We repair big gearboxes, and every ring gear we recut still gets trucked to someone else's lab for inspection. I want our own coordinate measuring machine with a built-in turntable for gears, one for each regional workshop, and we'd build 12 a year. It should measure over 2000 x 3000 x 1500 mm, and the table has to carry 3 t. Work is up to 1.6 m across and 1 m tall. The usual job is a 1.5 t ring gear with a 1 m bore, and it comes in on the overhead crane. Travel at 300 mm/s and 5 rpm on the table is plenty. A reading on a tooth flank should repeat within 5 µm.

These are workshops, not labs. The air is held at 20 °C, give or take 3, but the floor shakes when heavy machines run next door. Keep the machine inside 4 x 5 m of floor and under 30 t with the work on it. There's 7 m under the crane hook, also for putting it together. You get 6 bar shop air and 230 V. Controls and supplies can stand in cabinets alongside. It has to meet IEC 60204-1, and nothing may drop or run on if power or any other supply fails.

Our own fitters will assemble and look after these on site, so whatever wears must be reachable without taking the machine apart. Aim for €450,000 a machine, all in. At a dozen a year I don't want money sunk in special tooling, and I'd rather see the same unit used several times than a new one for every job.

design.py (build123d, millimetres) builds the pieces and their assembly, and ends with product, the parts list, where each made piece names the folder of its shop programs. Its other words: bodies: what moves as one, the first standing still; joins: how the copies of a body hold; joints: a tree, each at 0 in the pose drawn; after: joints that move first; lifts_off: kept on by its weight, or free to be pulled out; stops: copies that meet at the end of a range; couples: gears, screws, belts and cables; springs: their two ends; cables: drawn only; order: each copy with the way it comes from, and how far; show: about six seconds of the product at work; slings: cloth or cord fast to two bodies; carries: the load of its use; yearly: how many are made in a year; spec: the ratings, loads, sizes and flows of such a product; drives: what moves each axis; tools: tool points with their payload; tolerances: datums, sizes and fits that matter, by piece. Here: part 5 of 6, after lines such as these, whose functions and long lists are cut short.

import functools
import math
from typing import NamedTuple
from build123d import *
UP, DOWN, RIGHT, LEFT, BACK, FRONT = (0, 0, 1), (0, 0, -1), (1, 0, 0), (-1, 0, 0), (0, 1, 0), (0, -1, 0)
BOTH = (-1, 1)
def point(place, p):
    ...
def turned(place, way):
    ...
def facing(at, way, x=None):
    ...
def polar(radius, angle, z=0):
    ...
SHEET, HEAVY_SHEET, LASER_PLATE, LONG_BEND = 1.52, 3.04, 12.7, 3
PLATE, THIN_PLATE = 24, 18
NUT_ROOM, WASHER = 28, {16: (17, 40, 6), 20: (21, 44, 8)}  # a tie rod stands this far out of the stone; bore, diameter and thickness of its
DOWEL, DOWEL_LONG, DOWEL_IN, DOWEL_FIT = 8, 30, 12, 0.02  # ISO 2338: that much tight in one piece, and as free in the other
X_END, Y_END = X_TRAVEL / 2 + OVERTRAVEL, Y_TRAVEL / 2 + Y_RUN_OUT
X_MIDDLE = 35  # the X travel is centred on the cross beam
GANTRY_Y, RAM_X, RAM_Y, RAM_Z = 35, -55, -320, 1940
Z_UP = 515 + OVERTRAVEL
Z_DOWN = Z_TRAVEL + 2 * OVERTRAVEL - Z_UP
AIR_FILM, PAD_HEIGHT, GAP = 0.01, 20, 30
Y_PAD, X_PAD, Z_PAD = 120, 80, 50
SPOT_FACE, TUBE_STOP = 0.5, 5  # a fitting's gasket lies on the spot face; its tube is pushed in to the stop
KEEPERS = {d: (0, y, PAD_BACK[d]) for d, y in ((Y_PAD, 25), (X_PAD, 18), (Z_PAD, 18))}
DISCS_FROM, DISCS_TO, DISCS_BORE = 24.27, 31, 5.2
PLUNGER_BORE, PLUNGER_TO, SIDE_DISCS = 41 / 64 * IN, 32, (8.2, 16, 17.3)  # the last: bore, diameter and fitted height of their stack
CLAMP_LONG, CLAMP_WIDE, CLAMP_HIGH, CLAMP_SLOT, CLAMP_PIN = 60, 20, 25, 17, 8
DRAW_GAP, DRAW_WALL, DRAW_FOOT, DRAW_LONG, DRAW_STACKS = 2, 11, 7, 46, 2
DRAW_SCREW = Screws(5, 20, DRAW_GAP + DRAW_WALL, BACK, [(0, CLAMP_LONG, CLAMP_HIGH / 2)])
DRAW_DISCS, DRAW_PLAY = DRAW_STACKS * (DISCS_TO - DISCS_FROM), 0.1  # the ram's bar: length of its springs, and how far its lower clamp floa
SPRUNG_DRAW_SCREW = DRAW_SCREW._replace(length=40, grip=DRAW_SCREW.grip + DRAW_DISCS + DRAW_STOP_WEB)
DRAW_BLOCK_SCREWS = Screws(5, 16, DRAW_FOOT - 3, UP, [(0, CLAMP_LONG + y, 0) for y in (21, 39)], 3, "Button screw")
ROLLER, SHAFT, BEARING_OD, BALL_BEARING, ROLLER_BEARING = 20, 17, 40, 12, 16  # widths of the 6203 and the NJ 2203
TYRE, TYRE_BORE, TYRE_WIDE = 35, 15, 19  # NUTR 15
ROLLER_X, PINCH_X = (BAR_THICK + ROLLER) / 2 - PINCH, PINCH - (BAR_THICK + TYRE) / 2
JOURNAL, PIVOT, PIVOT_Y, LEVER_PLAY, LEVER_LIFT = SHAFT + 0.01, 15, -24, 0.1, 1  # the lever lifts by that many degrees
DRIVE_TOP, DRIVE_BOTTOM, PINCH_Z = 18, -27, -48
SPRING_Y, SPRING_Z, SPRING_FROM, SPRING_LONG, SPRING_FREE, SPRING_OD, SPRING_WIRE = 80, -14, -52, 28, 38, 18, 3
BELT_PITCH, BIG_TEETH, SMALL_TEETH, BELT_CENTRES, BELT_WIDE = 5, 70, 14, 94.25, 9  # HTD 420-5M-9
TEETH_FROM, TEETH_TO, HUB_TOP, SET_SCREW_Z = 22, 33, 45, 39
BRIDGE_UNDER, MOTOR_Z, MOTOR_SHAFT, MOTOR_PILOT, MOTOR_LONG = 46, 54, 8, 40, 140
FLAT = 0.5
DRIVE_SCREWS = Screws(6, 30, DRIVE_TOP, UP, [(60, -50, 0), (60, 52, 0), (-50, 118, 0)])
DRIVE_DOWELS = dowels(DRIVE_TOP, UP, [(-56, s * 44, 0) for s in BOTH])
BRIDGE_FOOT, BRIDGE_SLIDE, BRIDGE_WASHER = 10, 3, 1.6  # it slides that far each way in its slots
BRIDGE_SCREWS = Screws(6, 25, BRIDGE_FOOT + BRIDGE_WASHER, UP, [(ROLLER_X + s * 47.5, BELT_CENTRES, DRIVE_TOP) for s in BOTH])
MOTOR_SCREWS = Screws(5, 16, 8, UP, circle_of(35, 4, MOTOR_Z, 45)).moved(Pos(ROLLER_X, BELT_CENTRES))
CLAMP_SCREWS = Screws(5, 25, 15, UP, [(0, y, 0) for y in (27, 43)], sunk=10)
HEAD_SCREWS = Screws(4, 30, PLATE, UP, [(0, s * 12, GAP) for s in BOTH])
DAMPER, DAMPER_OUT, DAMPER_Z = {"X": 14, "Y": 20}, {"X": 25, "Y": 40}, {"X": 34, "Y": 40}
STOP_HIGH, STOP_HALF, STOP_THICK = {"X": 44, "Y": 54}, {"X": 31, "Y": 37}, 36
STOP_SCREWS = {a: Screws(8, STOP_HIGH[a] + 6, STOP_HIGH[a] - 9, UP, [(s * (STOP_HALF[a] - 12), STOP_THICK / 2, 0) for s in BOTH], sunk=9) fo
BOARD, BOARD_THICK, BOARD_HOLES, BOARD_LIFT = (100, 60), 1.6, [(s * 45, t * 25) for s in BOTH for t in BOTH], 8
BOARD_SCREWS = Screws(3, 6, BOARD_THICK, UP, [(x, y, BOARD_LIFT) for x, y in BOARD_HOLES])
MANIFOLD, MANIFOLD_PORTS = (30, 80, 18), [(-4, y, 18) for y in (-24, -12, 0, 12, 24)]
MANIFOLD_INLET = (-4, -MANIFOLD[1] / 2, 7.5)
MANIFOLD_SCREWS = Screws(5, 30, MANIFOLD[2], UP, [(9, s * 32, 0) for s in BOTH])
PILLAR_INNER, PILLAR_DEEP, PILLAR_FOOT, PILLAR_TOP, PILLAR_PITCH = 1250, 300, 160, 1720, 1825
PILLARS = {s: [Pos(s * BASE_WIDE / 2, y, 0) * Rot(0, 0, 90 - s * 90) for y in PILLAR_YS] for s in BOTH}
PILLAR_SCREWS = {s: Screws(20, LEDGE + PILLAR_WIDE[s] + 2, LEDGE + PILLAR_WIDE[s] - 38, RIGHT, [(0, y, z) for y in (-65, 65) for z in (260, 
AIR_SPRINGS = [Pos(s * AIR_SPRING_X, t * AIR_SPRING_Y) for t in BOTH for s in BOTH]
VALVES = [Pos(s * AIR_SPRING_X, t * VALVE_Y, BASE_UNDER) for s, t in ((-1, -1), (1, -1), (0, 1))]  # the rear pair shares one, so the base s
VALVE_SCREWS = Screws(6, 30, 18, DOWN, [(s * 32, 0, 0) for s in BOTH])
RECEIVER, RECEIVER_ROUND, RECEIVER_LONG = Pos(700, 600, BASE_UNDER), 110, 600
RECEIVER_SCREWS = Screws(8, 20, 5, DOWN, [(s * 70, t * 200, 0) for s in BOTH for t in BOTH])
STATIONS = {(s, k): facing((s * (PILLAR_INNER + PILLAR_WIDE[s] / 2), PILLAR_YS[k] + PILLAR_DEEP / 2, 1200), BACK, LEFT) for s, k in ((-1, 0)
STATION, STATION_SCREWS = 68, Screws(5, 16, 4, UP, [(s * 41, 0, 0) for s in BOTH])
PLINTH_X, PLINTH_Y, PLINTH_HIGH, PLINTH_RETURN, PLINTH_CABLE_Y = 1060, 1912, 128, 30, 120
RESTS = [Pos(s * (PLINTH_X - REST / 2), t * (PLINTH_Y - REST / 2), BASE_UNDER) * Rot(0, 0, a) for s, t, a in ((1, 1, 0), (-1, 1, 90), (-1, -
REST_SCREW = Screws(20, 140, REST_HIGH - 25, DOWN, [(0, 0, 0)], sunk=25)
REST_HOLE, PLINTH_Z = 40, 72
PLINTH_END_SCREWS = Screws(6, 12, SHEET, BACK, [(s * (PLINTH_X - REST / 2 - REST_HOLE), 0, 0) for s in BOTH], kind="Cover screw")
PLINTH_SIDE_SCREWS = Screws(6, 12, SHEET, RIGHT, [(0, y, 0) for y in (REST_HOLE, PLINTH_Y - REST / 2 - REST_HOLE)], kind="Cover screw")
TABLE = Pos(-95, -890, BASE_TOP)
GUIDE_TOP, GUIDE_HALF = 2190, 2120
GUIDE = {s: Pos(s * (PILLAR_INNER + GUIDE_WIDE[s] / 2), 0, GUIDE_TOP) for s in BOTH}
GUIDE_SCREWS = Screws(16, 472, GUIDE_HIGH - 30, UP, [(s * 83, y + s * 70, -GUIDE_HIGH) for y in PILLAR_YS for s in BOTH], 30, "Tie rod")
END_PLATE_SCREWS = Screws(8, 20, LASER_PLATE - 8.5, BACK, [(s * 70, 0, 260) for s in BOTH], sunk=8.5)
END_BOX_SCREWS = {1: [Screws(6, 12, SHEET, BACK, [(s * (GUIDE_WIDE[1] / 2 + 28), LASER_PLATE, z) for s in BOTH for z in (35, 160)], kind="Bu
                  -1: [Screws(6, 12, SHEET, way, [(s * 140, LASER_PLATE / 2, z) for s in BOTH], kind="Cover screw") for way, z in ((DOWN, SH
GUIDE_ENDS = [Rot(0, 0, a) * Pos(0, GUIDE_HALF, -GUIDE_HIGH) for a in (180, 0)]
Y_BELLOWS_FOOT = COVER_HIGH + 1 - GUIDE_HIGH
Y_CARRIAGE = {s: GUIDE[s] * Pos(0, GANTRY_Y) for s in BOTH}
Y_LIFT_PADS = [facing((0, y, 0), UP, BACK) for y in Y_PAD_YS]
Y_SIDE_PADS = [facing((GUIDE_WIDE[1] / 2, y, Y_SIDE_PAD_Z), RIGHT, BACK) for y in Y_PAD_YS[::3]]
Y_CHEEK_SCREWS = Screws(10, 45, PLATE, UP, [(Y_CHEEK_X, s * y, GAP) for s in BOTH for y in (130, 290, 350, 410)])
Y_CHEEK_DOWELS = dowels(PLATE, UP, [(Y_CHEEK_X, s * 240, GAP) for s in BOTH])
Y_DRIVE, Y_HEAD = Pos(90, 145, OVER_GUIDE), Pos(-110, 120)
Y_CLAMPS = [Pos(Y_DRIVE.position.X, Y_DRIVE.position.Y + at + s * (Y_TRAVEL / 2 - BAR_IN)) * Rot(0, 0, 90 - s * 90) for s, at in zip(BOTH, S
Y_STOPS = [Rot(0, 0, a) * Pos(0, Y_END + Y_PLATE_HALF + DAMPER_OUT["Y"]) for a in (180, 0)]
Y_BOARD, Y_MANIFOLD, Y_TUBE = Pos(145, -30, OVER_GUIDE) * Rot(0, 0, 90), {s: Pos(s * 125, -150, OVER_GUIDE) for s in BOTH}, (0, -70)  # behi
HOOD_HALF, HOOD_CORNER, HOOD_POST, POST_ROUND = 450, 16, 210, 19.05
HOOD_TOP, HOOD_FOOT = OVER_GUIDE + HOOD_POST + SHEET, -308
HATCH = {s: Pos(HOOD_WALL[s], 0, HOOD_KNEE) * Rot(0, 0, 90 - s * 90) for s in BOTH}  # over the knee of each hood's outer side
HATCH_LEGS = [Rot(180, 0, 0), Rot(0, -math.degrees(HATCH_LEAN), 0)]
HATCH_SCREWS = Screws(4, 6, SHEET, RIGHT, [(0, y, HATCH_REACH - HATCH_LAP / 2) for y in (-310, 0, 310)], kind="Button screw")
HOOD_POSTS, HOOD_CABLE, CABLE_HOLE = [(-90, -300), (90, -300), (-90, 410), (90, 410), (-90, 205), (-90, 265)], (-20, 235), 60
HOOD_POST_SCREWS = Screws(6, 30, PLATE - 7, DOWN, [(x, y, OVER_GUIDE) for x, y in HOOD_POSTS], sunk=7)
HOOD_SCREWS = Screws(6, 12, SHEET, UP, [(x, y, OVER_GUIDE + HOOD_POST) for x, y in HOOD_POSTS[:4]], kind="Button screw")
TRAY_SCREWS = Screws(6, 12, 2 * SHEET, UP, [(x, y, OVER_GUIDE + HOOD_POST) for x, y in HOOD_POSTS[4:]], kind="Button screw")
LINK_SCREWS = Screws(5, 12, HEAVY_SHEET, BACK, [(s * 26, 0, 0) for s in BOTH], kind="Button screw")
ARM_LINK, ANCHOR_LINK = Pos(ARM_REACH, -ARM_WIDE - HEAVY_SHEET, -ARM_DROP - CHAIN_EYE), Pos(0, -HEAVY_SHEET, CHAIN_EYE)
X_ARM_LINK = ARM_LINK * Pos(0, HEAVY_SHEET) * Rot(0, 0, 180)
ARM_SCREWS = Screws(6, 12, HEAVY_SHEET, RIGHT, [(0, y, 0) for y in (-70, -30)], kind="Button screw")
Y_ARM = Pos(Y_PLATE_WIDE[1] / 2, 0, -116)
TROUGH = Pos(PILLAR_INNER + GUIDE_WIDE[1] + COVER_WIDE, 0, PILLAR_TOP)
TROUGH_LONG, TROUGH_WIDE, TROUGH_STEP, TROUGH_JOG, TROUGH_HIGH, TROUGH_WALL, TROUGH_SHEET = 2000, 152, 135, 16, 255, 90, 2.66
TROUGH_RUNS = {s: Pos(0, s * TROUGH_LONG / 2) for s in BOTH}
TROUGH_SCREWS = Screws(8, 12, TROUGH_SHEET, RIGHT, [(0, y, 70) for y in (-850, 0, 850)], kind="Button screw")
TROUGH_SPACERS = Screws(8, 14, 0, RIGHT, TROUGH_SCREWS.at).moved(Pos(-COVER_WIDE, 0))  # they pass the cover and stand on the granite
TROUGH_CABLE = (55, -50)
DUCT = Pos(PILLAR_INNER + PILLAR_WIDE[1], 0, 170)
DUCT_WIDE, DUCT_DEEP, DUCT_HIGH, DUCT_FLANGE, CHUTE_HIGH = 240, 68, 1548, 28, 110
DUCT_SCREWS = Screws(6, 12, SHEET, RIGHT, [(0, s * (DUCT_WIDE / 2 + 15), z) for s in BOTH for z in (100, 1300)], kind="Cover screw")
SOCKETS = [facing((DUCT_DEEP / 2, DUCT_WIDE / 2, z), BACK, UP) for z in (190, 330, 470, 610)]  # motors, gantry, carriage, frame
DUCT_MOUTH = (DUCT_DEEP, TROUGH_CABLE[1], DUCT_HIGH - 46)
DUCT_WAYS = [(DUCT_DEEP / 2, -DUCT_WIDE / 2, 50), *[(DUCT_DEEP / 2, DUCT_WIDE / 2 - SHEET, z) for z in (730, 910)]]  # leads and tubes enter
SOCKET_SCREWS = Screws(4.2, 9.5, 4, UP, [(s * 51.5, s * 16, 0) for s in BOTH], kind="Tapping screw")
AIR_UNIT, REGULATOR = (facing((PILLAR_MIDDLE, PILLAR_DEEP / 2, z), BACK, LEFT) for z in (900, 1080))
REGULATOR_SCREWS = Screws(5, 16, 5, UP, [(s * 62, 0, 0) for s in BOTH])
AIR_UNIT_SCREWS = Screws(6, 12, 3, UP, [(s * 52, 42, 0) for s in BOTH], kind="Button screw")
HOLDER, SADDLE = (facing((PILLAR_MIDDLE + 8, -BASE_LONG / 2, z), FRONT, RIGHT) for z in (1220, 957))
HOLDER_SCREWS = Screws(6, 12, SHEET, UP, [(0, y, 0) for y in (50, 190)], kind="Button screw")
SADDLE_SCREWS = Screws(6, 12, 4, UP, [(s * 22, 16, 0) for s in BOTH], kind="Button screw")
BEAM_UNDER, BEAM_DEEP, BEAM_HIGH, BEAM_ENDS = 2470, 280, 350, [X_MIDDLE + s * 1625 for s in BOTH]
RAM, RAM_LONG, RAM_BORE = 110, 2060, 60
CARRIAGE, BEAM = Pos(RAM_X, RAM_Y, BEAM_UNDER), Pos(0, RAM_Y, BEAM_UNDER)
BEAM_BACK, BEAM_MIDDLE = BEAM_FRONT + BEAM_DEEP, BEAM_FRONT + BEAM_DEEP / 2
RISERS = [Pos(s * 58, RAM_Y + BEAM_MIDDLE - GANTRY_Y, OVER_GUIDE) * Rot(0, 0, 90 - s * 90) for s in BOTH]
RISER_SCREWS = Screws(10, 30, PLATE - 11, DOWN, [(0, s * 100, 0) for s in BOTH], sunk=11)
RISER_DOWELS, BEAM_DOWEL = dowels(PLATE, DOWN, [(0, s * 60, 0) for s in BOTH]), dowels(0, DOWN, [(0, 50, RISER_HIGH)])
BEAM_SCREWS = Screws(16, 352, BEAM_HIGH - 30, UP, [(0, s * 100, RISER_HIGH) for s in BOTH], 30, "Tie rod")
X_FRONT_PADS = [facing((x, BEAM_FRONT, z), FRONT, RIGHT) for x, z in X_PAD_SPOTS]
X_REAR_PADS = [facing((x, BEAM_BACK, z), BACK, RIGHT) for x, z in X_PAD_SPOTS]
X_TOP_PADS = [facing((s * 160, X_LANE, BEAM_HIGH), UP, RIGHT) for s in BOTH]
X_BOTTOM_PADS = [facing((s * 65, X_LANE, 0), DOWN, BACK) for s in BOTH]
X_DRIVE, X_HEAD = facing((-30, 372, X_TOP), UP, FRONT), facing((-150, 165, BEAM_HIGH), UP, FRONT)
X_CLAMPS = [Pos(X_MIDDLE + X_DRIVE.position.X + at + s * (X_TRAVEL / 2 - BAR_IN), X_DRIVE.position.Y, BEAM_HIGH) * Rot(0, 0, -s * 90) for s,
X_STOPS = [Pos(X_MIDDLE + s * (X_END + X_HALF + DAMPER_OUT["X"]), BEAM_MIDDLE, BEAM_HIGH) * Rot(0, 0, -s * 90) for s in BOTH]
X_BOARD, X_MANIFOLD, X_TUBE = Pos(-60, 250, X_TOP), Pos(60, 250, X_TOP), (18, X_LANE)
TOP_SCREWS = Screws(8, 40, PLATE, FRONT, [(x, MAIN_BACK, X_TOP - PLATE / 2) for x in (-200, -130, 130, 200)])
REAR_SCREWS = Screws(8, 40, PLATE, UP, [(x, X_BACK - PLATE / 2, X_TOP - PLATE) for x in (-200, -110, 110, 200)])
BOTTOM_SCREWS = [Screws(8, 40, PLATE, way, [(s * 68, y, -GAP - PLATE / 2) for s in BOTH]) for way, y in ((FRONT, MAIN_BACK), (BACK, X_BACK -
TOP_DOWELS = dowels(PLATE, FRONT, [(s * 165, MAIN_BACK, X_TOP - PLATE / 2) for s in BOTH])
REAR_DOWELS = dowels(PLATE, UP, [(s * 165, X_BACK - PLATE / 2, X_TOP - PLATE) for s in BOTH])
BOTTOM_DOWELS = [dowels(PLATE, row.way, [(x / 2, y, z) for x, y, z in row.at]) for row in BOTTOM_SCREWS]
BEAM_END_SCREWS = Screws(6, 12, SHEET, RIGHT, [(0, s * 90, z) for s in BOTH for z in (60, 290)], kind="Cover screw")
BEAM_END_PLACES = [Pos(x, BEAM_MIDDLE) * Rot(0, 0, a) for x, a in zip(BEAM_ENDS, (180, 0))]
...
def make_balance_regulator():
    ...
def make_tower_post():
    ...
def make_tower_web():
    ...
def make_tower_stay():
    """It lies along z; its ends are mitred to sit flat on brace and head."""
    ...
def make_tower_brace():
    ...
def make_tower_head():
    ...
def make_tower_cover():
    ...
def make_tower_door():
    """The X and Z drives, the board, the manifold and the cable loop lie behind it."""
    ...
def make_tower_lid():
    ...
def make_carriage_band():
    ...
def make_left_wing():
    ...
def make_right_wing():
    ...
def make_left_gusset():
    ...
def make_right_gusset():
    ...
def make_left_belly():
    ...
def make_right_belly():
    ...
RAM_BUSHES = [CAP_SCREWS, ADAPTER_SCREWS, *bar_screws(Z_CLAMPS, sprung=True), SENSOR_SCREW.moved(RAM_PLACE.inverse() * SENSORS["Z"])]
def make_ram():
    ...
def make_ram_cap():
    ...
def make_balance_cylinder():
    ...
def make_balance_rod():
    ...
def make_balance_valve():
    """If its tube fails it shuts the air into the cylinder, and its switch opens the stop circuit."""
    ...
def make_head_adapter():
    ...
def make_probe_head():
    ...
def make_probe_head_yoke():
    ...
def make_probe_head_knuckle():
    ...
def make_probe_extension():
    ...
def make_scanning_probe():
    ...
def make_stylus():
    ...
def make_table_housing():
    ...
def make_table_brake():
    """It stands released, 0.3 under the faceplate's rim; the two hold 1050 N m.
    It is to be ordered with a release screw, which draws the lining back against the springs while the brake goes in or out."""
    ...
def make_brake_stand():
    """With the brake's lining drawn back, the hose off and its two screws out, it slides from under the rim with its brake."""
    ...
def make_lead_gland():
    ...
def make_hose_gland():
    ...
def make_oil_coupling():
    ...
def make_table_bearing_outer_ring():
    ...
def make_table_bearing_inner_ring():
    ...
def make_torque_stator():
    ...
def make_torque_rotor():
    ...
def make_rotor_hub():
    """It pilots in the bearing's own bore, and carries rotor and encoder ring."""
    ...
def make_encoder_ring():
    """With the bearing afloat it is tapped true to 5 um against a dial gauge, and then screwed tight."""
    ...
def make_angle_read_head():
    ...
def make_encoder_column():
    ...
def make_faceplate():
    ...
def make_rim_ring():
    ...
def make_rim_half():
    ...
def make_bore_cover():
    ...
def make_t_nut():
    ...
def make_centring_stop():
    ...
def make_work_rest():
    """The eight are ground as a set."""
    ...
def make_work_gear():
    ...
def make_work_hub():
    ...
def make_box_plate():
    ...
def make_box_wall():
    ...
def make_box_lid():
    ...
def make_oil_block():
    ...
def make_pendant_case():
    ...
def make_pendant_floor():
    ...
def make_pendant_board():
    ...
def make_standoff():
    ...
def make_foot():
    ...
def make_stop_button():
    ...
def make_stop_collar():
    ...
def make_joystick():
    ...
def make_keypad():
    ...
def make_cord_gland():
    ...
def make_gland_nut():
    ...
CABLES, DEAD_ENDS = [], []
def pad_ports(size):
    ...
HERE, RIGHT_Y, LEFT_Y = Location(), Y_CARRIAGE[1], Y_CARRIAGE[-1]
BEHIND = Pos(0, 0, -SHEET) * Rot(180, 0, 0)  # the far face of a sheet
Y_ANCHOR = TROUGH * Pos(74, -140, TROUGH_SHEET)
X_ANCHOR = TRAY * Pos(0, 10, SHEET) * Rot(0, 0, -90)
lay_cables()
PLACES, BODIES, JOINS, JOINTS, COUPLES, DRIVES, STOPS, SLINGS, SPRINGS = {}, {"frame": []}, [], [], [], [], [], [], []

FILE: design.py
class Unit:
    """What is built as one, step by step. Places are in its frame; the way that a copy comes from is in the copy's own."""

    def __init__(self, name, body, frame=HERE):
        self.name, self.body, self.frame, self.steps = name, body, frame, []

    def copy(self, make, place, body=None):
        PLACES.setdefault(make, []).append(self.frame * place)
        name = f"{make.name}-{len(PLACES[make])}"
        BODIES.setdefault(body or self.body, []).append(name)
        return name

    def step(self, names, way, travel):
        self.steps.append({"put": names, "from": list(way), "travel": travel})

    def put_all(self, make, places, way=UP, travel=60, body=None, **joins):
        names = [self.copy(make, place, body) for place in places]
        ways = [turned(self.frame * place, way) for place in places]
        for w in dict.fromkeys(ways):
            self.step([name for name, v in zip(names, ways) if v == w], w, travel)
        JOINS.extend([name, other, how] for name in names for how, other in joins.items())
        return names

    def put(self, make, place=HERE, way=UP, travel=60, body=None, **joins):
        return self.put_all(make, [place], way, travel, body, **joins)[0]

    def put_pair(self, makes, places, bodies, way=UP, travel=60):
        """The fixed and the moving parts of one bought unit."""
        names = [self.copy(*args) for args in zip(makes, places, bodies)]
        self.step(names, turned(self.frame, way), travel)
        return names

    def screw(self, *rows, more=2):
        for key in dict.fromkeys((row.kind, row.size, row.length) for row in rows):
            like = [row for row in rows if (row.kind, row.size, row.length) == key]
            self.put_all(screw(*key), [facing(Vector(p) + Vector(row.way) * row.grip, row.way) for row in like for p in row.at], travel=key[2] + like[0].sunk + more)

    def tie(self, *rows):
        seats = [facing(Vector(p) + Vector(row.way) * row.grip, row.way) for row in rows for p in row.at]
        size, length = rows[0].size, rows[0].length + NUT_ROOM
        make_washer, make_nut = {16: (make_beam_washer, make_beam_nut), 20: (make_pillar_washer, make_pillar_nut)}[size]
        self.put_all(tie_rod(size, length), [seat * Pos(0, 0, NUT_ROOM) for seat in seats], travel=length + rows[0].sunk)
        self.put_all(make_washer, seats)
        self.put_all(make_nut, [seat * Pos(0, 0, WASHER[size][2]) for seat in seats])

    def dowel(self, plate, *rows):
        self.put_all(make_dowel, [facing(p, row.way) * Pos(0, 0, -DOWEL_IN) for row in rows for p in row.at], travel=DOWEL_IN + PLATE + 2, press=plate)

    def stone(self, make, rows):
        """A granite piece with its bushes bonded in."""
        name, seats = self.put(make), {}
        for row in rows:
            seats.setdefault(make_dowel_bush if row.kind == "Dowel" else bush(row.size, *bush_sizes(row)), []).extend(facing(p, row.way) for p in row.at)
        for make_bush, places in seats.items():
            self.put_all(make_bush, places, travel=130, glue=name)
        return name

    def spacers(self, *rows):
        self.put_all(make_cover_spacer, [facing(p, row.way) for row in rows for p in row.at], travel=15)

    def aside(self, name, place=HERE, body=None):
        return Unit(f"{self.name} {name}".strip(), body or self.body, self.frame * place)

    def within(self, place=HERE, body=None):
        """The same run of steps, in another frame or on another body."""
        unit = self.aside("", place, body)
        unit.steps = self.steps
        return unit

    def take(self, unit, way=UP, travel=100, path=None):
        self.steps.append({"group": unit.name, "steps": unit.steps})
        self.steps.append({"put": ["@" + unit.name], **({"path": path} if path else {"from": turned(unit.frame, way), "travel": travel})})


def fit_pads(unit, pads, size, sprung=False, plate=PLATE):
    cap, face = {Y_PAD: (make_y_pad, make_y_pad_face), X_PAD: (make_x_pad, make_x_pad_face), Z_PAD: (make_z_pad, make_z_pad_face)}[size]
    if sprung and size == Y_PAD:
        make_stud, make_nut, inside = make_side_spring_stud, make_side_stud_nut, [(make_side_disc_spring_stack, PLUNGER_TO), (make_spring_plunger, 0)]
    else:
        make_stud, make_nut, inside = make_spring_stud if sprung else make_ball_stud, make_stud_nut, [(make_disc_spring_stack, 0)] * sprung
    unit.put_all(make_stud, pads)
    unit.put_all(make_nut, [pad * Pos(0, 0, GAP + plate) for pad in pads], travel=25)
    for make, z in inside:
        unit.put_all(make, [pad * Pos(0, 0, z) for pad in pads], DOWN, 30)
    unit.put_all(make_pad_ball, [pad * Pos(0, 0, PAD_HEIGHT) for pad in pads], DOWN, 20)
    for place in pads:
        pad = unit.aside(f"pad {len(unit.steps)}", place)
        name = pad.put(cap)
        pad.put(face, way=DOWN, glue=name)
        pad.put(make_ball_seat, travel=20, glue=name)
        for seat in pad_ports(size):
            dead = any(math.dist(point(pad.frame * seat, (0, 0, TUBE_STOP)), end) < 1 for end in DEAD_ENDS)
            pad.put(make_port_plug if dead else make_pad_fitting, seat, travel=10)
        unit.take(pad, DOWN, 30)
    unit.put_all(make_pad_keeper, [pad * Pos(*KEEPERS[size]) for pad in pads], travel=45)


def fit_switches(unit, places, make=make_limit_switch):
    unit.put_all(make, places, travel=40)
    unit.put_all(make_switch_nut, places, travel=15)


def fit_head(unit, place):
    unit.put(make_read_head, place, DOWN, 30)
    unit.screw(HEAD_SCREWS.moved(place))


def fit_sensor(unit, axis):
    place = unit.frame.inverse() * SENSORS[axis]
    unit.put(make_temperature_sensor, place)
    unit.screw(SENSOR_SCREW.moved(place))


def fit_manifold(unit, place, feed, *tubes):
    manifold = unit.aside("manifold", place)
    manifold.put(make_air_manifold)
    manifold.put(feed, facing(MANIFOLD_INLET, FRONT), travel=10)
    for at, tube in zip(MANIFOLD_PORTS, tubes):
        manifold.put({0: make_port_plug, 4: make_pad_fitting, 6: make_branch_fitting}[tube], Pos(*at), travel=10)
    unit.take(manifold)
    unit.screw(MANIFOLD_SCREWS.moved(place))


def fit_board(unit, place):
    unit.put_all(make_board_spacer, [place * Pos(x, y) for x, y in BOARD_HOLES], travel=15)
    unit.put(make_junction_board, place * Pos(0, 0, BOARD_LIFT))
    unit.screw(BOARD_SCREWS.moved(place))

def fit_drive(unit, place, name, axis, bar):
    """A servo turns the hardened roller through a 5 : 1 belt; a track roller on the sprung lever pinches the bar against it.
    The pinch puts 3450 N on the roller bearing and 1330 N on the ball bearing: L10 of 36,000 and 24,000 hours at full speed."""
    drive, on = unit.aside("drive", place), unit.body
    roller_body, motor_body, lever_body, pinch_body = (f"{name} {what}" for what in ("roller", "motor", "lever", "pinch roller"))
    at_roller, at_motor, at_pinch, at_pivot = Pos(ROLLER_X, 0), Pos(ROLLER_X, BELT_CENTRES), Pos(PINCH_X, 0), Pos(PINCH_X, PIVOT_Y)
    body = drive.put(make_drive_body)
    shaft = drive.aside("shaft", at_roller)
    roller = shaft.put(make_drive_roller, body=roller_body)
    bearings = [shaft.put_pair((make_roller_bearing_outer_ring, make_roller_bearing_inner_ring), [Pos(0, 0, DRIVE_BOTTOM)] * 2, (on, roller_body), travel=90)]
    drive.take(shaft, DOWN)  # pressed in by the outer ring; the ball bearing follows under a dolly that bears on both its rings
    bearings.append(drive.put_pair((make_bearing_outer_ring, make_bearing_inner_ring), [at_roller * Pos(0, 0, DRIVE_TOP - BALL_BEARING)] * 2, (on, roller_body)))
    JOINS.extend(join for outer, inner in bearings for join in ([outer, body, "press"], [inner, roller, "press"]))
    arm = drive.put(make_pinch_lever, way=DOWN, body=lever_body)
    drive.put(make_pivot_pin, at_pivot, DOWN, press=body)
    pinch = drive.aside("pinch roller", at_pinch, lever_body)
    pin = pinch.put(make_pinch_pin, press=arm)
    tyre, inner = pinch.put_pair((make_track_roller_tyre, make_track_roller_inner_ring), [Pos(0, 0, PINCH_Z)] * 2, (pinch_body, lever_body))
    JOINS.append([inner, pin, "press"])
    pinch.put(make_pinch_spacer, Pos(0, 0, PINCH_Z + TYRE_WIDE))
    drive.take(pinch, DOWN)
    spring = drive.put(make_pinch_spring, facing((SPRING_FROM, SPRING_Y, SPRING_Z), RIGHT), DOWN)
    stem = drive.put(make_spring_plug, facing((SPRING_FROM, SPRING_Y, SPRING_Z), LEFT))
    wheel = drive.put(make_roller_pulley, at_roller, body=roller_body)
    drive.put(make_set_screw, at_roller * facing((SHAFT / 2 - FLAT + 8, 0, SET_SCREW_Z), RIGHT), body=roller_body)
    belt = drive.put(make_belt, at_roller * Pos(0, 0, TEETH_FROM + 1))
    bridge = drive.aside("motor bridge")
    bridge.put(make_motor_bridge)
    motor = bridge.aside("servo", at_motor)
    servo = motor.put_pair((make_servo_stator, make_servo_rotor), [Pos(0, 0, MOTOR_Z)] * 2, (on, motor_body))
    pinion = motor.put(make_motor_pulley, way=DOWN, body=motor_body)
    motor.put(make_set_screw, facing((MOTOR_SHAFT / 2 - FLAT + 8, 0, SET_SCREW_Z), RIGHT), body=motor_body)
    bridge.take(motor)
    bridge.screw(MOTOR_SCREWS)
    drive.take(bridge)
    drive.put_all(make_bridge_washer, [Pos(*at) * Pos(0, 0, BRIDGE_FOOT) for at in BRIDGE_SCREWS.at], travel=30)
    drive.screw(BRIDGE_SCREWS)
    unit.take(drive)
    unit.dowel(body, DRIVE_DOWELS.moved(place))
    unit.screw(DRIVE_SCREWS.moved(place))
    for moves, carrier, at, z in ((roller_body, on, at_roller, 0), (motor_body, on, at_motor, MOTOR_Z), (lever_body, on, at_pivot, SPRING_Z), (pinch_body, lever_body, at_pinch, PINCH_Z)):
        JOINTS.append({"name": moves, "type": "hinge", "on": carrier, "moves": moves, "at": point(drive.frame * at, (0, 0, z)), "axis": turned(drive.frame, UP), **({"range": [0, LEVER_LIFT]} if moves == lever_body else {})})
    STOPS.append({"joint": lever_body, "at": LEVER_LIFT, "between": [arm, stem]})
    SPRINGS.append({"copy": spring, "from": [on, point(drive.frame, (SPRING_FROM, SPRING_Y, SPRING_Z))], "to": [lever_body, point(drive.frame, (SPRING_FROM + SPRING_LONG, SPRING_Y, SPRING_Z))]})
    COUPLES.extend([{"follows": roller_body, "drive": axis, "between": [roller, bar], "friction": True}, {"follows": pinch_body, "drive": axis, "between": [tyre, bar], "friction": True},
                    {"follows": motor_body, "drive": roller_body, "between": [pinion, wheel], "belt": belt}])
    DRIVES.append({"joint": axis, "by": servo, "rated": 300, "peak": 320, "speed": 300, "brake": True})  # 0.64 N m x 5 / 10 mm; the roller slips above 320 N, three times what the gantry needs a side for 0.17 m/s2


def fit_bar(unit, make, clamps, sprung=False):
    middle = clamps[1] * Pos(0, -span(clamps) / 2)
    bar = unit.aside("traction bar", middle)
    name = bar.put(make)
    for place in (middle.inverse() * clamp for clamp in clamps):
        clamp = bar.put(make_bar_clamp, place, BACK)
        bar.put(make_bar_pin, place * facing((-CLAMP_WIDE / 2, CLAMP_PIN, CLAMP_HIGH / 2), RIGHT), press=clamp)
    unit.take(bar)
    unit.put(make_draw_block, clamps[0])
    unit.screw(DRAW_BLOCK_SCREWS.moved(clamps[0]))
    for k in range(DRAW_STACKS * sprung):
        unit.put(make_disc_spring_stack, clamps[0] * facing(DRAW_SCREW.at[0], BACK) * Pos(0, 0, DRAW_SCREW.grip - DISCS_FROM + k * (DISCS_TO - DISCS_FROM)))
    if sprung:
        unit.put(make_draw_stop, clamps[0] * facing(DRAW_SCREW.at[0], FRONT, RIGHT) * Pos(0, 0, -DRAW_SCREW.grip - DRAW_DISCS), DOWN)
    unit.screw((SPRUNG_DRAW_SCREW if sprung else DRAW_SCREW).moved(clamps[0]), *each(CLAMP_SCREWS, clamps[sprung:]))
    return name


def fit_stops(unit, places, axis):
    make_block, make_absorber, make_nut = {"X": (make_stop_block, make_damper, make_damper_nut), "Y": (make_y_stop_block, make_y_damper, make_y_damper_nut)}[axis]
    unit.put_all(make_block, places)
    unit.screw(*each(STOP_SCREWS[axis], places))
    dampers = unit.put_all(make_absorber, [place * facing((0, 0, DAMPER_Z[axis]), FRONT) for place in places], travel=95)
    unit.put_all(make_nut, [place * facing((0, STOP_THICK, DAMPER_Z[axis]), BACK, RIGHT) for place in places])
    return dampers


def fit_chain_end(unit, place):
    unit.put(make_chain_end_link, place, FRONT)
    unit.screw(LINK_SCREWS.moved(place))


def fit_arm(unit, place, link):
    arm = unit.aside("chain arm", place)
    arm.put(make_chain_arm)
    fit_chain_end(arm, link)
    unit.take(arm, RIGHT)


def fit_anchor(unit, place, channel):
    unit.put(make_chain_anchor, place, travel=260, weld=channel)
    fit_chain_end(unit, place * ANCHOR_LINK)


def fit_bellows(unit, make, at, along, across, fixed, moving, body):
    name = unit.put(make, facing(at, along, across), BACK, 600, body, glue=moving)
    JOINS.append([name, fixed, "glue"])
    SLINGS.append([name, body, unit.body])


def build_frame(machine):
    stone = machine.aside("base")
    base = stone.stone(make_base, BASE_BUSHES)
    stone.put_all(make_insert, [Pos(x, y, z - 0.3) for x, y, z in INSERTS], glue=base)
    stone.put_all(make_rest_block, RESTS, DOWN)
    stone.put_all(make_levelling_valve, VALVES, DOWN)
    stone.put(make_air_receiver, RECEIVER, DOWN)
    stone.screw(*each(REST_SCREW, RESTS), *each(VALVE_SCREWS, VALVES), RECEIVER_SCREWS.moved(RECEIVER))
    JOINS.extend([base, name, "rests"] for name in machine.put_all(make_air_isolator, AIR_SPRINGS))
    machine.take(stone, travel=300)
    for side, makes in ((-1, [make_left_pillar] * 3), (1, [make_right_front_pillar, make_right_middle_pillar, make_right_rear_pillar])):
        for k, (make, place) in enumerate(zip(makes, PILLARS[side])):
            stone = machine.aside(f"{make.name.lower()} {k + 1}", place)
            stone.stone(make, pillar_bushes(side, k))
            machine.take(stone, RIGHT)
        machine.tie(*each(PILLAR_SCREWS[side], PILLARS[side]))
    return base


def build_table(machine):
    housing = machine.aside("table housing", TABLE)
    casting = housing.put(make_table_housing)
    stator = housing.put(make_torque_stator)
    housing.put(make_encoder_column, travel=120)
    housing.put(make_earth_lug, TABLE_EARTH, travel=120)
    housing.screw(STATOR_SCREWS, COLUMN_SCREWS, EARTH_SCREW.moved(TABLE_EARTH))
    for make, line in zip((make_lead_gland, make_hose_gland, make_oil_coupling, make_oil_coupling), LINES.values()):
        housing.put(make, facing(polar(*line), DOWN), travel=25)
    machine.take(housing)
    fixed, table = machine.within(TABLE), machine.within(TABLE, "table")
    fixed.screw(HOUSING_SCREWS, RIB_SCREWS, CORNER_SCREWS)
    fixed.put_all(make_guide_pin, [Pos(x, y, z - TABLE_PIN_IN) for x, y, z in GUIDE_PINS], press=casting)
    spindle = table.aside("spindle")
    spindle.put_pair((make_table_bearing_outer_ring, make_table_bearing_inner_ring), [HERE] * 2, ("frame", "table"))
    hub = spindle.aside("hub")
    rotor = hub.put(make_torque_rotor)
    hub.put(make_rotor_hub)
    hub.screw(ROTOR_SCREWS)
    spindle.take(hub, travel=150)
    spindle.screw(HUB_SCREWS)
    table.take(spindle, travel=200)
    fixed.screw(OUTER_RING_SCREWS)
    table.put(make_encoder_ring)
    table.screw(RING_SCREWS)
    fixed.put_all(make_angle_read_head, HALF_TURNS)
    fixed.screw(*each(ANGLE_HEAD_SCREWS, HALF_TURNS))
    pinned = table.aside("faceplate")
    face = pinned.put(make_faceplate)
    pinned.put_all(make_faceplate_pin, [Pos(x, y, z - TABLE_PIN_IN) for x, y, z in FACE_PINS], DOWN, press=face)
    table.take(pinned)
    table.screw(FACE_SCREWS)
    table.put(make_bore_cover, Pos(0, 0, FACE_TOP - BORE_DEEP), rests=face)
    rim = table.aside("rim")
    top = rim.put(make_rim_ring)
    rim.put_all(make_rim_half, HALF_TURNS, DOWN, weld=top)
    table.take(rim, travel=260)
    table.screw(RIM_SCREWS)
    for k, place in enumerate(TABLE_BRAKES):
        brake = fixed.aside(f"table brake {k + 1}", place)
        brake.put(make_brake_stand)
        brake.put(make_table_brake)
        brake.screw(TABLE_BRAKE_SCREWS)
        fixed.take(brake, RIGHT)
        row = BRAKE_STAND_SCREWS.moved(place)
        names = [fixed.copy(screw(row.kind, row.size, row.length), facing(Vector(p) + Vector(row.way) * row.grip, row.way)) for p in row.at]
        fixed.steps.append({"put": names, "path": [(0, 0, row.length + 2), polar(150, 180 * k)]})  # they too come in under the rim
    stops, at = [Rot(0, 0, a) for a in STOP_ANGLES], WORK_STOP_SCREW.at[0]
    for angle, stop in zip(STOP_ANGLES, stops):
        table.steps.append({"put": [table.copy(make_t_nut, stop * Pos(*at))], "path": [polar(T_SLOT_FROM + T_POCKET / 2 - at[0], angle), (0, 0, 60)]})
    table.put_all(make_centring_stop, [stop * Pos(*at) for stop in stops])
    table.screw(*each(WORK_STOP_SCREW, stops))
    rests = table.put_all(make_work_rest, WORK_RESTS, rests=face)
    work = table.within(Pos(0, 0, FACE_TOP + WORK_REST[2]))
    gear = work.put(make_work_gear, travel=100)
    JOINS.extend([gear, rest, "rests"] for rest in rests)
    work.put(make_work_hub, Pos(0, 0, GEAR_WIDE), rests=gear)
    DRIVES.append({"joint": "C", "by": [stator, rotor], "rated": 500, "peak": 900, "speed": 30, "brake": True})

    box = machine.within(BOX)
    box.put(make_box_plate)
    box.put(make_oil_block)
    box.screw(BOX_PLATE_SCREWS, OIL_BLOCK_SCREWS)
    case = box.aside("supply box")
    wall = case.put(make_box_wall)
    case.put(make_box_wall, HALF_TURNS[1], FRONT, 300, weld=wall)
    box.take(case, travel=500)
    box.put(make_box_lid, travel=80)
    box.screw(*each(BOX_SCREWS, HALF_TURNS), *each(BOX_LID_SCREWS, HALF_TURNS))


def build_y_axis(machine, side):
    name, pick = "left" if side < 0 else "right", lambda left, right: left if side < 0 else right
    guide = machine.aside(f"{name} guide", GUIDE[side])
    stone = guide.stone(pick(make_left_guide_beam, make_right_guide_beam), guide_bushes(side))
    guide.put(make_y_scale, Y_HEAD, glue=stone)
    if side > 0:
        fit_sensor(guide, "Y")
    dampers = fit_stops(guide, Y_STOPS, "Y")
    ends = guide.put_all(pick(make_left_end_plate, make_right_end_plate), GUIDE_ENDS, BACK)
    guide.screw(*each(END_PLATE_SCREWS, GUIDE_ENDS))
    machine.take(guide)
    guide.steps = machine.steps
    guide.tie(GUIDE_SCREWS)
    bar = fit_bar(guide, make_y_traction_bar, Y_CLAMPS)

    slide = machine.aside(f"{name} Y carriage", Y_CARRIAGE[side], "gantry")
    plate = slide.put(pick(make_left_y_plate, make_right_y_plate))
    for place in RISERS:
        riser = slide.put(make_riser, place, travel=220)
        slide.put(make_dowel, place * Pos(*BEAM_DOWEL.at[0]) * Pos(0, 0, DOWEL_IN - DOWEL_LONG), press=riser)
    slide.dowel(plate, *each(RISER_DOWELS, RISERS))
    slide.screw(*each(RISER_SCREWS, RISERS))
    fit_pads(slide, Y_LIFT_PADS, Y_PAD)
    fit_switches(slide, switches_of(Y_DRIVE))
    fit_head(slide, Y_HEAD)
    fit_manifold(slide, Y_MANIFOLD[side], *pick((make_inlet_fitting, 0, 0, 4, 0, 4), (make_main_fitting, 6, 6, 4, 0, 4)))
    if side > 0:
        fit_board(slide, Y_BOARD)
        for half, which, make in zip(HALF_TURNS, ("outer", "inner"), (make_outer_y_cheek, make_y_cheek)):
            cheek = slide.aside(f"{which} cheek", half)
            cheek.put(make)
            fit_pads(cheek, Y_SIDE_PADS, Y_PAD, sprung=which == "outer")
            slide.take(cheek, DOWN)
        fit_arm(slide, Y_ARM, ARM_LINK)
        slide.dowel(plate, *each(Y_CHEEK_DOWELS, HALF_TURNS))
        slide.screw(*each(Y_CHEEK_SCREWS, HALF_TURNS), ARM_SCREWS.moved(Y_ARM))
        STOPS.extend({"joint": "Y", "at": s * Y_END - GANTRY_Y, "between": [plate, damper]} for s, damper in zip(BOTH, dampers))
    fit_drive(slide, Y_DRIVE, f"{name} Y", "Y", bar)
    slide.put_all(make_hood_post, [Pos(*p) for p in HOOD_POST_SCREWS.at], travel=240)
    slide.screw(HOOD_POST_SCREWS)
    machine.take(slide, travel=400)

    outer, inner = guide_sides(side)
    if side > 0:
        machine.put_all(make_trough_spacer, [TROUGH * run * facing(at, RIGHT) for run in TROUGH_RUNS.values() for at in TROUGH_SPACERS.at], travel=20)
    guide.put(pick(make_lower_cover_a, make_outer_cover_front), outer, RIGHT, 70)
    guide.put(pick(make_lower_cover_b, make_outer_cover_rear), outer, RIGHT, 70)
    guide.put(make_lower_cover_a, inner, RIGHT)
    guide.put(make_lower_cover_b, inner, RIGHT)
    guide.put_all(pick(make_left_end_box, make_right_end_box), GUIDE_ENDS, BACK, 80)
    guide.screw(*each(cover_screws(*BOTH), (outer, inner)), *[row.moved(end) for row in END_BOX_SCREWS[side] for end in GUIDE_ENDS])
    return ends


def cover_y_axis(machine, side, ends):
    """The hood closes round the risers from both sides, once the gantry is squared."""
    name, pick = "left" if side < 0 else "right", lambda left, right: left if side < 0 else right
    guide, slide = machine.within(GUIDE[side]), machine.within(Y_CARRIAGE[side], "gantry")
    inner, outer = slide.aside(f"{name} inner hood"), slide.aside(f"{name} outer hood")
    wrap = inner.put(pick(make_left_hood_wrap, make_right_hood_wrap))
    inner.put(pick(make_left_hood_roof, make_right_hood_roof), weld=wrap)
    slide.take(inner, (-side, 0, 0), 400)
    lid = outer.put(pick(make_left_hood_lid, make_right_hood_lid))
    for s in BOTH:
        outer.put(pick(make_left_hood_end, make_right_hood_end), Pos(0, s * (HOOD_HALF - SHEET / 2)), (0, s, 0), weld=lid)
    rows = each(HATCH_SCREWS, [HATCH[side] * way for way in HATCH_LEGS])
    outer.put_all(make_clinch_nut, [facing(at, row.way) * BEHIND for row in rows for at in row.at], travel=10, press=lid)
    slide.take(outer, (side, 0, 0), 450)
    slide.put(make_hood_hatch, HATCH[side], RIGHT, 100)
    slide.screw(HOOD_SCREWS, *rows)
    for make, y, end in zip(pick((make_left_front_bellows, make_left_rear_bellows), (make_right_front_bellows, make_right_rear_bellows)), (-GUIDE_HALF, GANTRY_Y + HOOD_HALF), ends):
        fit_bellows(guide, make, (0, y, Y_BELLOWS_FOOT), BACK, LEFT, end, wrap, "gantry")

def build_x_axis(machine):
    """The carriage is built round the cross beam and the guide round the ram; then the whole is craned onto the risers."""
    bridge = machine.aside("bridge", body="gantry")
    beam, box = bridge.within(BEAM), bridge.within(CARRIAGE, "carriage")
    stone = beam.stone(make_cross_beam, BEAM_BUSHES)
    beam.put_all(make_bellows_rail, RAILS, DOWN)
    beam.screw(*each(RAIL_SCREWS, RAILS))
    beam.put(make_x_scale, Pos(X_MIDDLE, 0) * X_HEAD, glue=stone)
    fit_sensor(beam, "X")
    bar, dampers = fit_bar(beam, make_x_traction_bar, X_CLAMPS), fit_stops(beam, X_STOPS, "X")

    ram = bridge.aside("ram", RAM_PLACE, "ram")
    stone = ram.stone(make_ram, RAM_BUSHES)
    ram.put(make_z_scale, Pos(0, 0, BEAM_UNDER - RAM_Z + (Z_DOWN - Z_UP) / 2) * Z_HEAD, glue=stone)
    fit_sensor(ram, "Z")
    z_bar = fit_bar(ram, make_z_traction_bar, Z_CLAMPS, sprung=True)
    ram.put(make_head_adapter, way=DOWN)
    balance = ram.aside("counterbalance", Pos(0, 0, RAM_LONG))
    cap = balance.put(make_ram_cap)
    balance.put_pair((make_balance_cylinder, make_balance_rod), (HERE, Pos(0, 0, TOWER_HEAD - CAP_UNDER)), ("ram", "carriage"), DOWN, 600)
    balance.put(make_balance_valve, Pos(0, 0, TOWER_HEAD - CAP_UNDER) * facing(ROD_PORT, BACK, LEFT), body="carriage")
    ram.take(balance, travel=CYLINDER_LONG + 20)
    ram.screw(ADAPTER_SCREWS, CAP_SCREWS)
    ram.put(make_cable_clip, CAP_CLIP, glue=cap)

    top = box.aside("top plate")
    plate = top.put(make_x_top_plate)
    fit_pads(top, X_TOP_PADS, X_PAD)
    fit_switches(top, switches_of(X_DRIVE))
    fit_head(top, X_HEAD)
    fit_manifold(top, X_MANIFOLD, make_inlet_fitting, 4, 4, 4, 0, 4)
    fit_board(top, X_BOARD)
    fit_drive(top, X_DRIVE, "X", "X", bar)
    box.take(top)
    STOPS.extend({"joint": "X", "at": X_MIDDLE + s * X_END - RAM_X, "between": [plate, damper]} for s, damper in zip(BOTH, dampers))
    main = box.aside("main plate")
    main_plate = main.put(make_main_plate)
    fit_switches(main, Z_SWITCHES[:1], make_cap_limit_switch)
    fit_switches(main, Z_SWITCHES[1:])
    fit_pads(main, X_FRONT_PADS[:1], X_PAD, sprung=True)
    fit_pads(main, Z_REAR_PADS, Z_PAD, sprung=True)  # the three studs that beam and ram hide are sprung ones, set to a gauge on the bench
    fit_pads(main, X_FRONT_PADS[1:], X_PAD)
    fit_head(main, Z_HEAD)
    for half, name, way in zip(HALF_TURNS, ("right", "left"), (FRONT, BACK)):
        cheek = main.aside(f"{name} cheek", half)
        cheek.put(make_z_cheek)
        fit_pads(cheek, Z_SIDE_PADS, Z_PAD, name == "left", THIN_PLATE)
        low = cheek.put(make_buffer, Pos(CHEEK_X, 0, CHEEK_TOP), travel=20)
        main.take(cheek, way)
    main.dowel(main_plate, CHEEK_DOWELS)
    main.screw(CHEEK_SCREWS)
    main.put(make_ram_brake, Z_BRAKE)
    main.screw(BRAKE_SCREWS.moved(Z_BRAKE))
    fit_drive(main, Z_DRIVE, "Z", "Z", z_bar)
    box.take(main, FRONT, 250)
    box.dowel(main_plate, TOP_DOWELS)
    box.screw(TOP_SCREWS)
    rear, bottom, front = (box.aside(f"{name} plate") for name in ("rear", "bottom", "front"))
    rear_plate = rear.put(make_x_rear_plate)
    fit_pads(rear, X_REAR_PADS[:1], X_PAD)
    fit_pads(rear, X_REAR_PADS[1:], X_PAD, sprung=True)
    box.take(rear, BACK)
    box.dowel(plate, REAR_DOWELS)
    box.screw(REAR_SCREWS)
    bottom.put(make_x_bottom_plate)
    fit_pads(bottom, X_BOTTOM_PADS, X_PAD, sprung=True)
    box.take(bottom, DOWN)
    for name, row in zip((main_plate, rear_plate), BOTTOM_DOWELS):
        box.dowel(name, row)
    box.screw(*BOTTOM_SCREWS)
    box.take(ram, FRONT, 250)
    front_plate = front.put(make_z_front_plate)
    fit_pads(front, Z_FRONT_PADS, X_PAD, plate=THIN_PLATE)
    box.take(front, FRONT)
    box.dowel(front_plate, FRONT_DOWELS)
    box.screw(FRONT_SCREWS)
    box.put_all(make_tower_post, POSTS, BACK)
    box.screw(*each(POST_SCREWS, POSTS))
    box.put(make_tower_brace, Pos(0, 0, BRACE_Z), travel=1500)
    box.put_all(make_tower_web, WEBS, BACK)
    box.put_all(make_tower_stay, [stay * Rot(-STAY_LEAN, 0, 0) for stay in STAYS])
    box.screw(*each(BRACE_SCREW.moved(Pos(0, 0, BRACE_Z)), POSTS), *each(WEB_SCREWS, POSTS), *each(STAY_SCREWS[0], STAYS))
    head = box.within(Pos(0, 0, TOWER_HEAD))
    fork = head.aside("tower head")
    name = fork.put(make_tower_head)
    fork.put(make_cable_clip, Pos(0, 0, -TOWER_HEAD) * HEAD_CLIP, glue=name)
    head.take(fork, path=[(0, -60, 0), (0, 0, 60)])
    head.screw(*each(POST_TOP_SCREW, POSTS))
    box.screw(*each(STAY_SCREWS[1], STAYS))
    high = head.put_all(make_buffer, [facing((s * CHEEK_X, 0, 0), DOWN) for s in BOTH], travel=20)[0]
    STOPS.extend([{"joint": "Z", "at": -Z_DOWN, "between": [cap, low]}, {"joint": "Z", "at": Z_UP, "between": [cap, high]}])
    box.spacers(BELLY_SPACERS, REAR_SPACERS, *WING_SPACERS.values())
    machine.take(bridge, travel=1000)
    machine.within(body="gantry").tie(*each(BEAM_SCREWS, [Y_CARRIAGE[s] * riser for s in BOTH for riser in RISERS]))


def cover_x_axis(machine):
    gantry, beam, box, ram = machine.within(body="gantry"), machine.within(BEAM, "gantry"), machine.within(CARRIAGE, "carriage"), machine.within(RAM_PLACE, "ram")
    band = box.aside("band")
    name = band.put(make_carriage_band)
    band.put(make_left_belly, way=LEFT, weld=name)
    band.put(make_right_belly, way=RIGHT, weld=name)
    box.take(band, path=[(0, 0, -650), (500, 0, 0), (0, -2600, 0)])
    box.put(make_cable_grommet, facing((0, BAND_BACK, BAND_CABLE_Z), FRONT), DOWN, snap=name)
    fit_arm(box, X_ARM, X_ARM_LINK)
    box.screw(on_spacers(BELLY_SPACERS), on_spacers(REAR_SPACERS, SHEET + HEAVY_SHEET))
    wings = []
    for make, corner in ((make_left_wing, make_left_gusset), (make_right_wing, make_right_gusset)):
        cover = box.aside(make.name.lower())
        wings.append(cover.put(make))
        cover.put(corner, way=DOWN, travel=200, weld=wings[-1])
        box.take(cover, travel=650)
    box.screw(*[on_spacers(row, kind="Cover screw") for row in WING_SPACERS.values()])
    tower = box.aside("tower cover")
    name = tower.put(make_tower_cover)
    tower.put(make_tower_lid, Pos(0, 0, TOWER_HEAD), weld=name)
    tower.put_all(make_clinch_nut, [facing(at, row.way) * BEHIND for row in SEAM_SCREWS for at in row.at], travel=10, press=name)
    box.take(tower, travel=1700)
    box.put(make_tower_door, way=LEFT, travel=300)
    box.screw(LID_SCREWS.moved(Pos(0, 0, TOWER_HEAD)), COVER_FOOT_SCREWS.moved(Pos(0, 0, BRACE_Z)), *DOOR_SCREWS, *SEAM_SCREWS)
    ends = beam.put_all(make_beam_end_plate, BEAM_END_PLACES, RIGHT)
    beam.screw(*each(BEAM_END_SCREWS, BEAM_END_PLACES))
    for make, x, end, moving in zip((make_left_x_bellows, make_right_x_bellows), (BEAM_ENDS[0], RAM_X + WING_HALF), ends, wings):
        fit_bellows(beam, make, (x, BEAM_MIDDLE, 0), RIGHT, BACK, end, moving, "carriage")
    tray = gantry.aside("tray")
    name = tray.put(make_chain_tray, TRAY)
    fit_anchor(tray, X_ANCHOR, name)
    gantry.take(tray, path=[(0, 0, 10), (0, 300, 0)])
    gantry.screw(*each(TRAY_SCREWS, Y_CARRIAGE.values()))
    for place, lid in zip(Y_CARRIAGE.values(), ("Left hood lid-1", "Right hood lid-1")):
        gantry.put(make_floor_grommet, place * Pos(*HOOD_CABLE, HOOD_TOP - SHEET), travel=80, snap=lid)
    head, yoke, knuckle = ram.put_pair((make_probe_head, make_probe_head_yoke, make_probe_head_knuckle), [HERE] * 3, ("ram", "yoke", "probe"), DOWN, 80)
    DRIVES.extend({"joint": joint, "by": by, "rated": 1.7, "peak": 1.7, "speed": 36, "brake": True} for joint, by in (("B", [head, yoke]), ("A", [yoke, knuckle])))
    ram.screw(PROBE_HEAD_SCREWS, more=-HEAD_END)
    for make, z in ((make_probe_extension, HEAD_END), (make_scanning_probe, HEAD_END - NECK), (make_stylus, PROBE_END)):
        ram.put(make, Pos(0, 0, z), DOWN, 20, "probe")


def finish_frame(machine, base):
    duct = machine.aside("duct", DUCT)
    name = duct.put(make_duct)
    duct.put(make_duct_chute, Pos(DUCT_DEEP, 0, PILLAR_TOP - DUCT.position.Z), RIGHT, weld=name)
    duct.put(make_cable_grommet, facing(DUCT_MOUTH, LEFT), travel=80, snap=name)
    duct.put_all(make_hose_grommet, [facing(at, BACK) for at in DUCT_WAYS], snap=name)
    duct.put_all(make_supply_socket, SOCKETS)
    duct.screw(*each(SOCKET_SCREWS, SOCKETS))
    machine.take(duct, RIGHT, 200)
    machine.screw(DUCT_SCREWS.moved(DUCT))
    for s, make, half in zip(BOTH, (make_front_trough, make_rear_trough), HALF_TURNS[::-1]):
        run = machine.aside(make.name.lower(), TROUGH)
        name = run.put(make, TROUGH_RUNS[s])
        run.put(make_trough_end, Pos(TROUGH_WIDE / 2, s * TROUGH_LONG) * half, BACK, weld=name)
        run.put(make_trough_cap, Pos((TROUGH_WIDE + TROUGH_JOG) / 2, s * TROUGH_LONG) * half, BACK, weld=name)
        if s < 0:
            fit_anchor(run, TROUGH.inverse() * Y_ANCHOR, name)
        machine.take(run, RIGHT, 250)
        machine.screw(TROUGH_SCREWS.moved(TROUGH * TROUGH_RUNS[s]))
    machine.put(make_floor_grommet, TROUGH * Pos(*TROUGH_CABLE), snap="Front trough-1")
    for make, place, row in ((make_air_service_unit, AIR_UNIT, AIR_UNIT_SCREWS), (make_balance_regulator, REGULATOR, REGULATOR_SCREWS), (make_pendant_holder, HOLDER, HOLDER_SCREWS), (make_cord_saddle, SADDLE, SADDLE_SCREWS)):
        machine.put(make, place)
        machine.screw(row.moved(place), more=100)
    machine.put_all(make_stop_station, STATIONS.values())
    machine.screw(*each(STATION_SCREWS, STATIONS.values()))
    ends = [half * PANEL for half in HALF_TURNS]
    sides = [half * Pos(PLINTH_X, 0, PLINTH_Z) * Rot(flip, 0, 0) for half in HALF_TURNS for flip in (0, 180)]
    panel, stud = machine.aside("supply panel", PANEL), PANEL_PORTS["earth"]
    panel.put(make_supply_panel)
    panel.put_all(make_oil_coupling, OIL_PORTS, travel=25)
    panel.put_all(make_coupling_nut, [place * BEHIND for place in OIL_PORTS], travel=25)
    panel.put(make_earth_lug, stud, travel=15)
    panel.screw(EARTH_SCREW.moved(stud))
    panel.put(make_earth_lug, stud * BEHIND, travel=15)
    panel.put(make_earth_nut, stud * BEHIND * Pos(0, 0, LUG), travel=15)
    panel.put(make_supply_socket, PANEL_PORTS["motor"])
    panel.screw(SOCKET_SCREWS.moved(PANEL_PORTS["motor"]))
    machine.take(panel, BACK)
    machine.put(make_plinth_end, ends[1], BACK, 100)
    machine.put_all(make_plinth_side, sides, RIGHT, 520)
    machine.screw(*each(PLINTH_END_SCREWS, ends), *each(PLINTH_SIDE_SCREWS, sides))

    pendant = machine.aside("hand control", PENDANT)
    case = pendant.put(make_pendant_case)
    pendant.put(make_stop_collar, Pos(*STOP_BUTTON_AT, PENDANT_HIGH))
    pendant.put(make_stop_button, Pos(*STOP_BUTTON_AT, PENDANT_HIGH + 4))
    pendant.put(make_joystick, Pos(*JOYSTICK_AT, PENDANT_HIGH))
    pendant.put_all(make_panel_nut, [facing((*at, PENDANT_HIGH - PENDANT_WALL), DOWN) for at in (STOP_BUTTON_AT, JOYSTICK_AT)])
    pendant.put(make_keypad, Pos(*KEYPAD_AT, PENDANT_HIGH), glue=case)
    pendant.put(make_cord_gland, facing((PENDANT_WIDE / 2, *PENDANT_CORD), RIGHT), travel=20)
    pendant.put(make_gland_nut, facing((PENDANT_WIDE / 2 - PENDANT_WALL, *PENDANT_CORD), LEFT), travel=15)
    floor = pendant.aside("floor")
    name = floor.put(make_pendant_floor)
    floor.put_all(make_standoff, [PENDANT_BOARD * Pos(x, y) for x, y in BOARD_HOLES], DOWN, 15, press=name)
    floor.put(make_pendant_board, PENDANT_BOARD * Pos(0, 0, BOARD_LIFT))
    floor.screw(BOARD_SCREWS.moved(PENDANT_BOARD))
    floor.put_all(make_foot, [Pos(s * 55, t * 105, PENDANT_FOOT) for s in BOTH for t in BOTH], DOWN, 10, glue=name)
    pendant.take(floor, DOWN)
    pendant.screw(PENDANT_SCREWS)
    machine.take(pendant)
    JOINS.extend([f"Foot-{k}", base, "rests"] for k in range(1, 5))


def build():
    machine = Unit("", "frame")
    base = build_frame(machine)
    build_table(machine)
    end_plates = [build_y_axis(machine, side) for side in BOTH]
    build_x_axis(machine)
    for side, ends in zip(BOTH, end_plates):
        cover_y_axis(machine, side, ends)
    cover_x_axis(machine)
    finish_frame(machine, base)
    return machine.steps


ORDER = build()

if __name__ == "__main__":
    assembly = Compound(children=[
        PLACES[make_base][0] * make_base(),  # Base-1
        *[place * make_insert() for place in PLACES[make_insert]],  # Insert
        *[place * make_rest_block() for place in PLACES[make_rest_block]],  # Rest block
        *[place * make_levelling_valve() for place in PLACES[make_levelling_valve]],  # Levelling valve
        PLACES[make_air_receiver][0] * make_air_receiver(),  # Air receiver-1
        *[place * make_air_isolator() for place in PLACES[make_air_isolator]],  # Air isolator
        *[place * make_left_pillar() for place in PLACES[make_left_pillar]],  # Left pillar
        *[place * make_pillar_washer() for place in PLACES[make_pillar_washer]],  # Pillar washer
        *[place * make_pillar_nut() for place in PLACES[make_pillar_nut]],  # Pillar nut
        PLACES[make_right_front_pillar][0] * make_right_front_pillar(),  # Right front pillar-1
        PLACES[make_right_middle_pillar][0] * make_right_middle_pillar(),  # Right middle pillar-1
        PLACES[make_right_rear_pillar][0] * make_right_rear_pillar(),  # Right rear pillar-1
        PLACES[make_table_housing][0] * make_table_housing(),  # Table housing-1
        PLACES[make_torque_stator][0] * make_torque_stator(),  # Torque stator-1
        PLACES[make_encoder_column][0] * make_encoder_column(),  # Encoder column-1
        *[place * make_table_brake() for place in PLACES[make_table_brake]],  # Table brake
        *[place * make_brake_stand() for place in PLACES[make_brake_stand]],  # Brake stand
        *[place * make_earth_lug() for place in PLACES[make_earth_lug]],  # Earth lug
        PLACES[make_lead_gland][0] * make_lead_gland(),  # Lead gland-1
        PLACES[make_hose_gland][0] * make_hose_gland(),  # Hose gland-1
        *[place * make_oil_coupling() for place in PLACES[make_oil_coupling]],  # Oil coupling
        *[place * make_guide_pin() for place in PLACES[make_guide_pin]],  # Guide pin
        PLACES[make_table_bearing_outer_ring][0] * make_table_bearing_outer_ring(),  # Table bearing outer ring-1
        PLACES[make_table_bearing_inner_ring][0] * make_table_bearing_inner_ring(),  # Table bearing inner ring-1
        PLACES[make_torque_rotor][0] * make_torque_rotor(),  # Torque rotor-1
        PLACES[make_rotor_hub][0] * make_rotor_hub(),  # Rotor hub-1
        PLACES[make_encoder_ring][0] * make_encoder_ring(),  # Encoder ring-1
        *[place * make_angle_read_head() for place in PLACES[make_angle_read_head]],  # Angle read head
        *[place * make_faceplate_pin() for place in PLACES[make_faceplate_pin]],  # Faceplate pin
        PLACES[make_faceplate][0] * make_faceplate(),  # Faceplate-1
        PLACES[make_bore_cover][0] * make_bore_cover(),  # Bore cover-1
        PLACES[make_rim_ring][0] * make_rim_ring(),  # Rim ring-1
        *[place * make_rim_half() for place in PLACES[make_rim_half]],  # Rim half
        *[place * make_t_nut() for place in PLACES[make_t_nut]],  # T nut
        *[place * make_centring_stop() for place in PLACES[make_centring_stop]],  # Centring stop
        *[place * make_work_rest() for place in PLACES[make_work_rest]],  # Work rest
        PLACES[make_work_gear][0] * make_work_gear(),  # Work gear-1
        PLACES[make_work_hub][0] * make_work_hub(),  # Work hub-1
        PLACES[make_box_plate][0] * make_box_plate(),  # Box plate-1
        PLACES[make_oil_block][0] * make_oil_block(),  # Oil block-1
        *[place * make_box_wall() for place in PLACES[make_box_wall]],  # Box wall
        PLACES[make_box_lid][0] * make_box_lid(),  # Box lid-1
        PLACES[make_left_guide_beam][0] * make_left_guide_beam(),  # Left guide beam-1
        *[place * make_y_scale() for place in PLACES[make_y_scale]],  # Y scale
        *[place * make_y_stop_block() for place in PLACES[make_y_stop_block]],  # Y stop block
        *[place * make_y_damper() for place in PLACES[make_y_damper]],  # Y damper
        *[place * make_y_damper_nut() for place in PLACES[make_y_damper_nut]],  # Y damper nut
        *[place * make_left_end_plate() for place in PLACES[make_left_end_plate]],  # Left end plate
        *[place * make_beam_washer() for place in PLACES[make_beam_washer]],  # Beam washer
        *[place * make_beam_nut() for place in PLACES[make_beam_nut]],  # Beam nut
        *[place * make_y_traction_bar() for place in PLACES[make_y_traction_bar]],  # Y traction bar
        *[place * make_bar_clamp() for place in PLACES[make_bar_clamp]],  # Bar clamp
        *[place * make_bar_pin() for place in PLACES[make_bar_pin]],  # Bar pin
        *[place * make_draw_block() for place in PLACES[make_draw_block]],  # Draw block
        PLACES[make_left_y_plate][0] * make_left_y_plate(),  # Left Y plate-1
        *[place * make_riser() for place in PLACES[make_riser]],  # Riser
        *[place * make_dowel() for place in PLACES[make_dowel]],  # Dowel
        *[place * make_ball_stud() for place in PLACES[make_ball_stud]],  # Ball stud
        *[place * make_stud_nut() for place in PLACES[make_stud_nut]],  # Stud nut
        *[place * make_pad_ball() for place in PLACES[make_pad_ball]],  # Pad ball
        *[place * make_y_pad() for place in PLACES[make_y_pad]],  # Y pad
        *[place * make_y_pad_face() for place in PLACES[make_y_pad_face]],  # Y pad face
        *[place * make_ball_seat() for place in PLACES[make_ball_seat]],  # Ball seat
        *[place * make_port_plug() for place in PLACES[make_port_plug]],  # Port plug
        *[place * make_pad_fitting() for place in PLACES[make_pad_fitting]],  # Pad fitting
        *[place * make_pad_keeper() for place in PLACES[make_pad_keeper]],  # Pad keeper
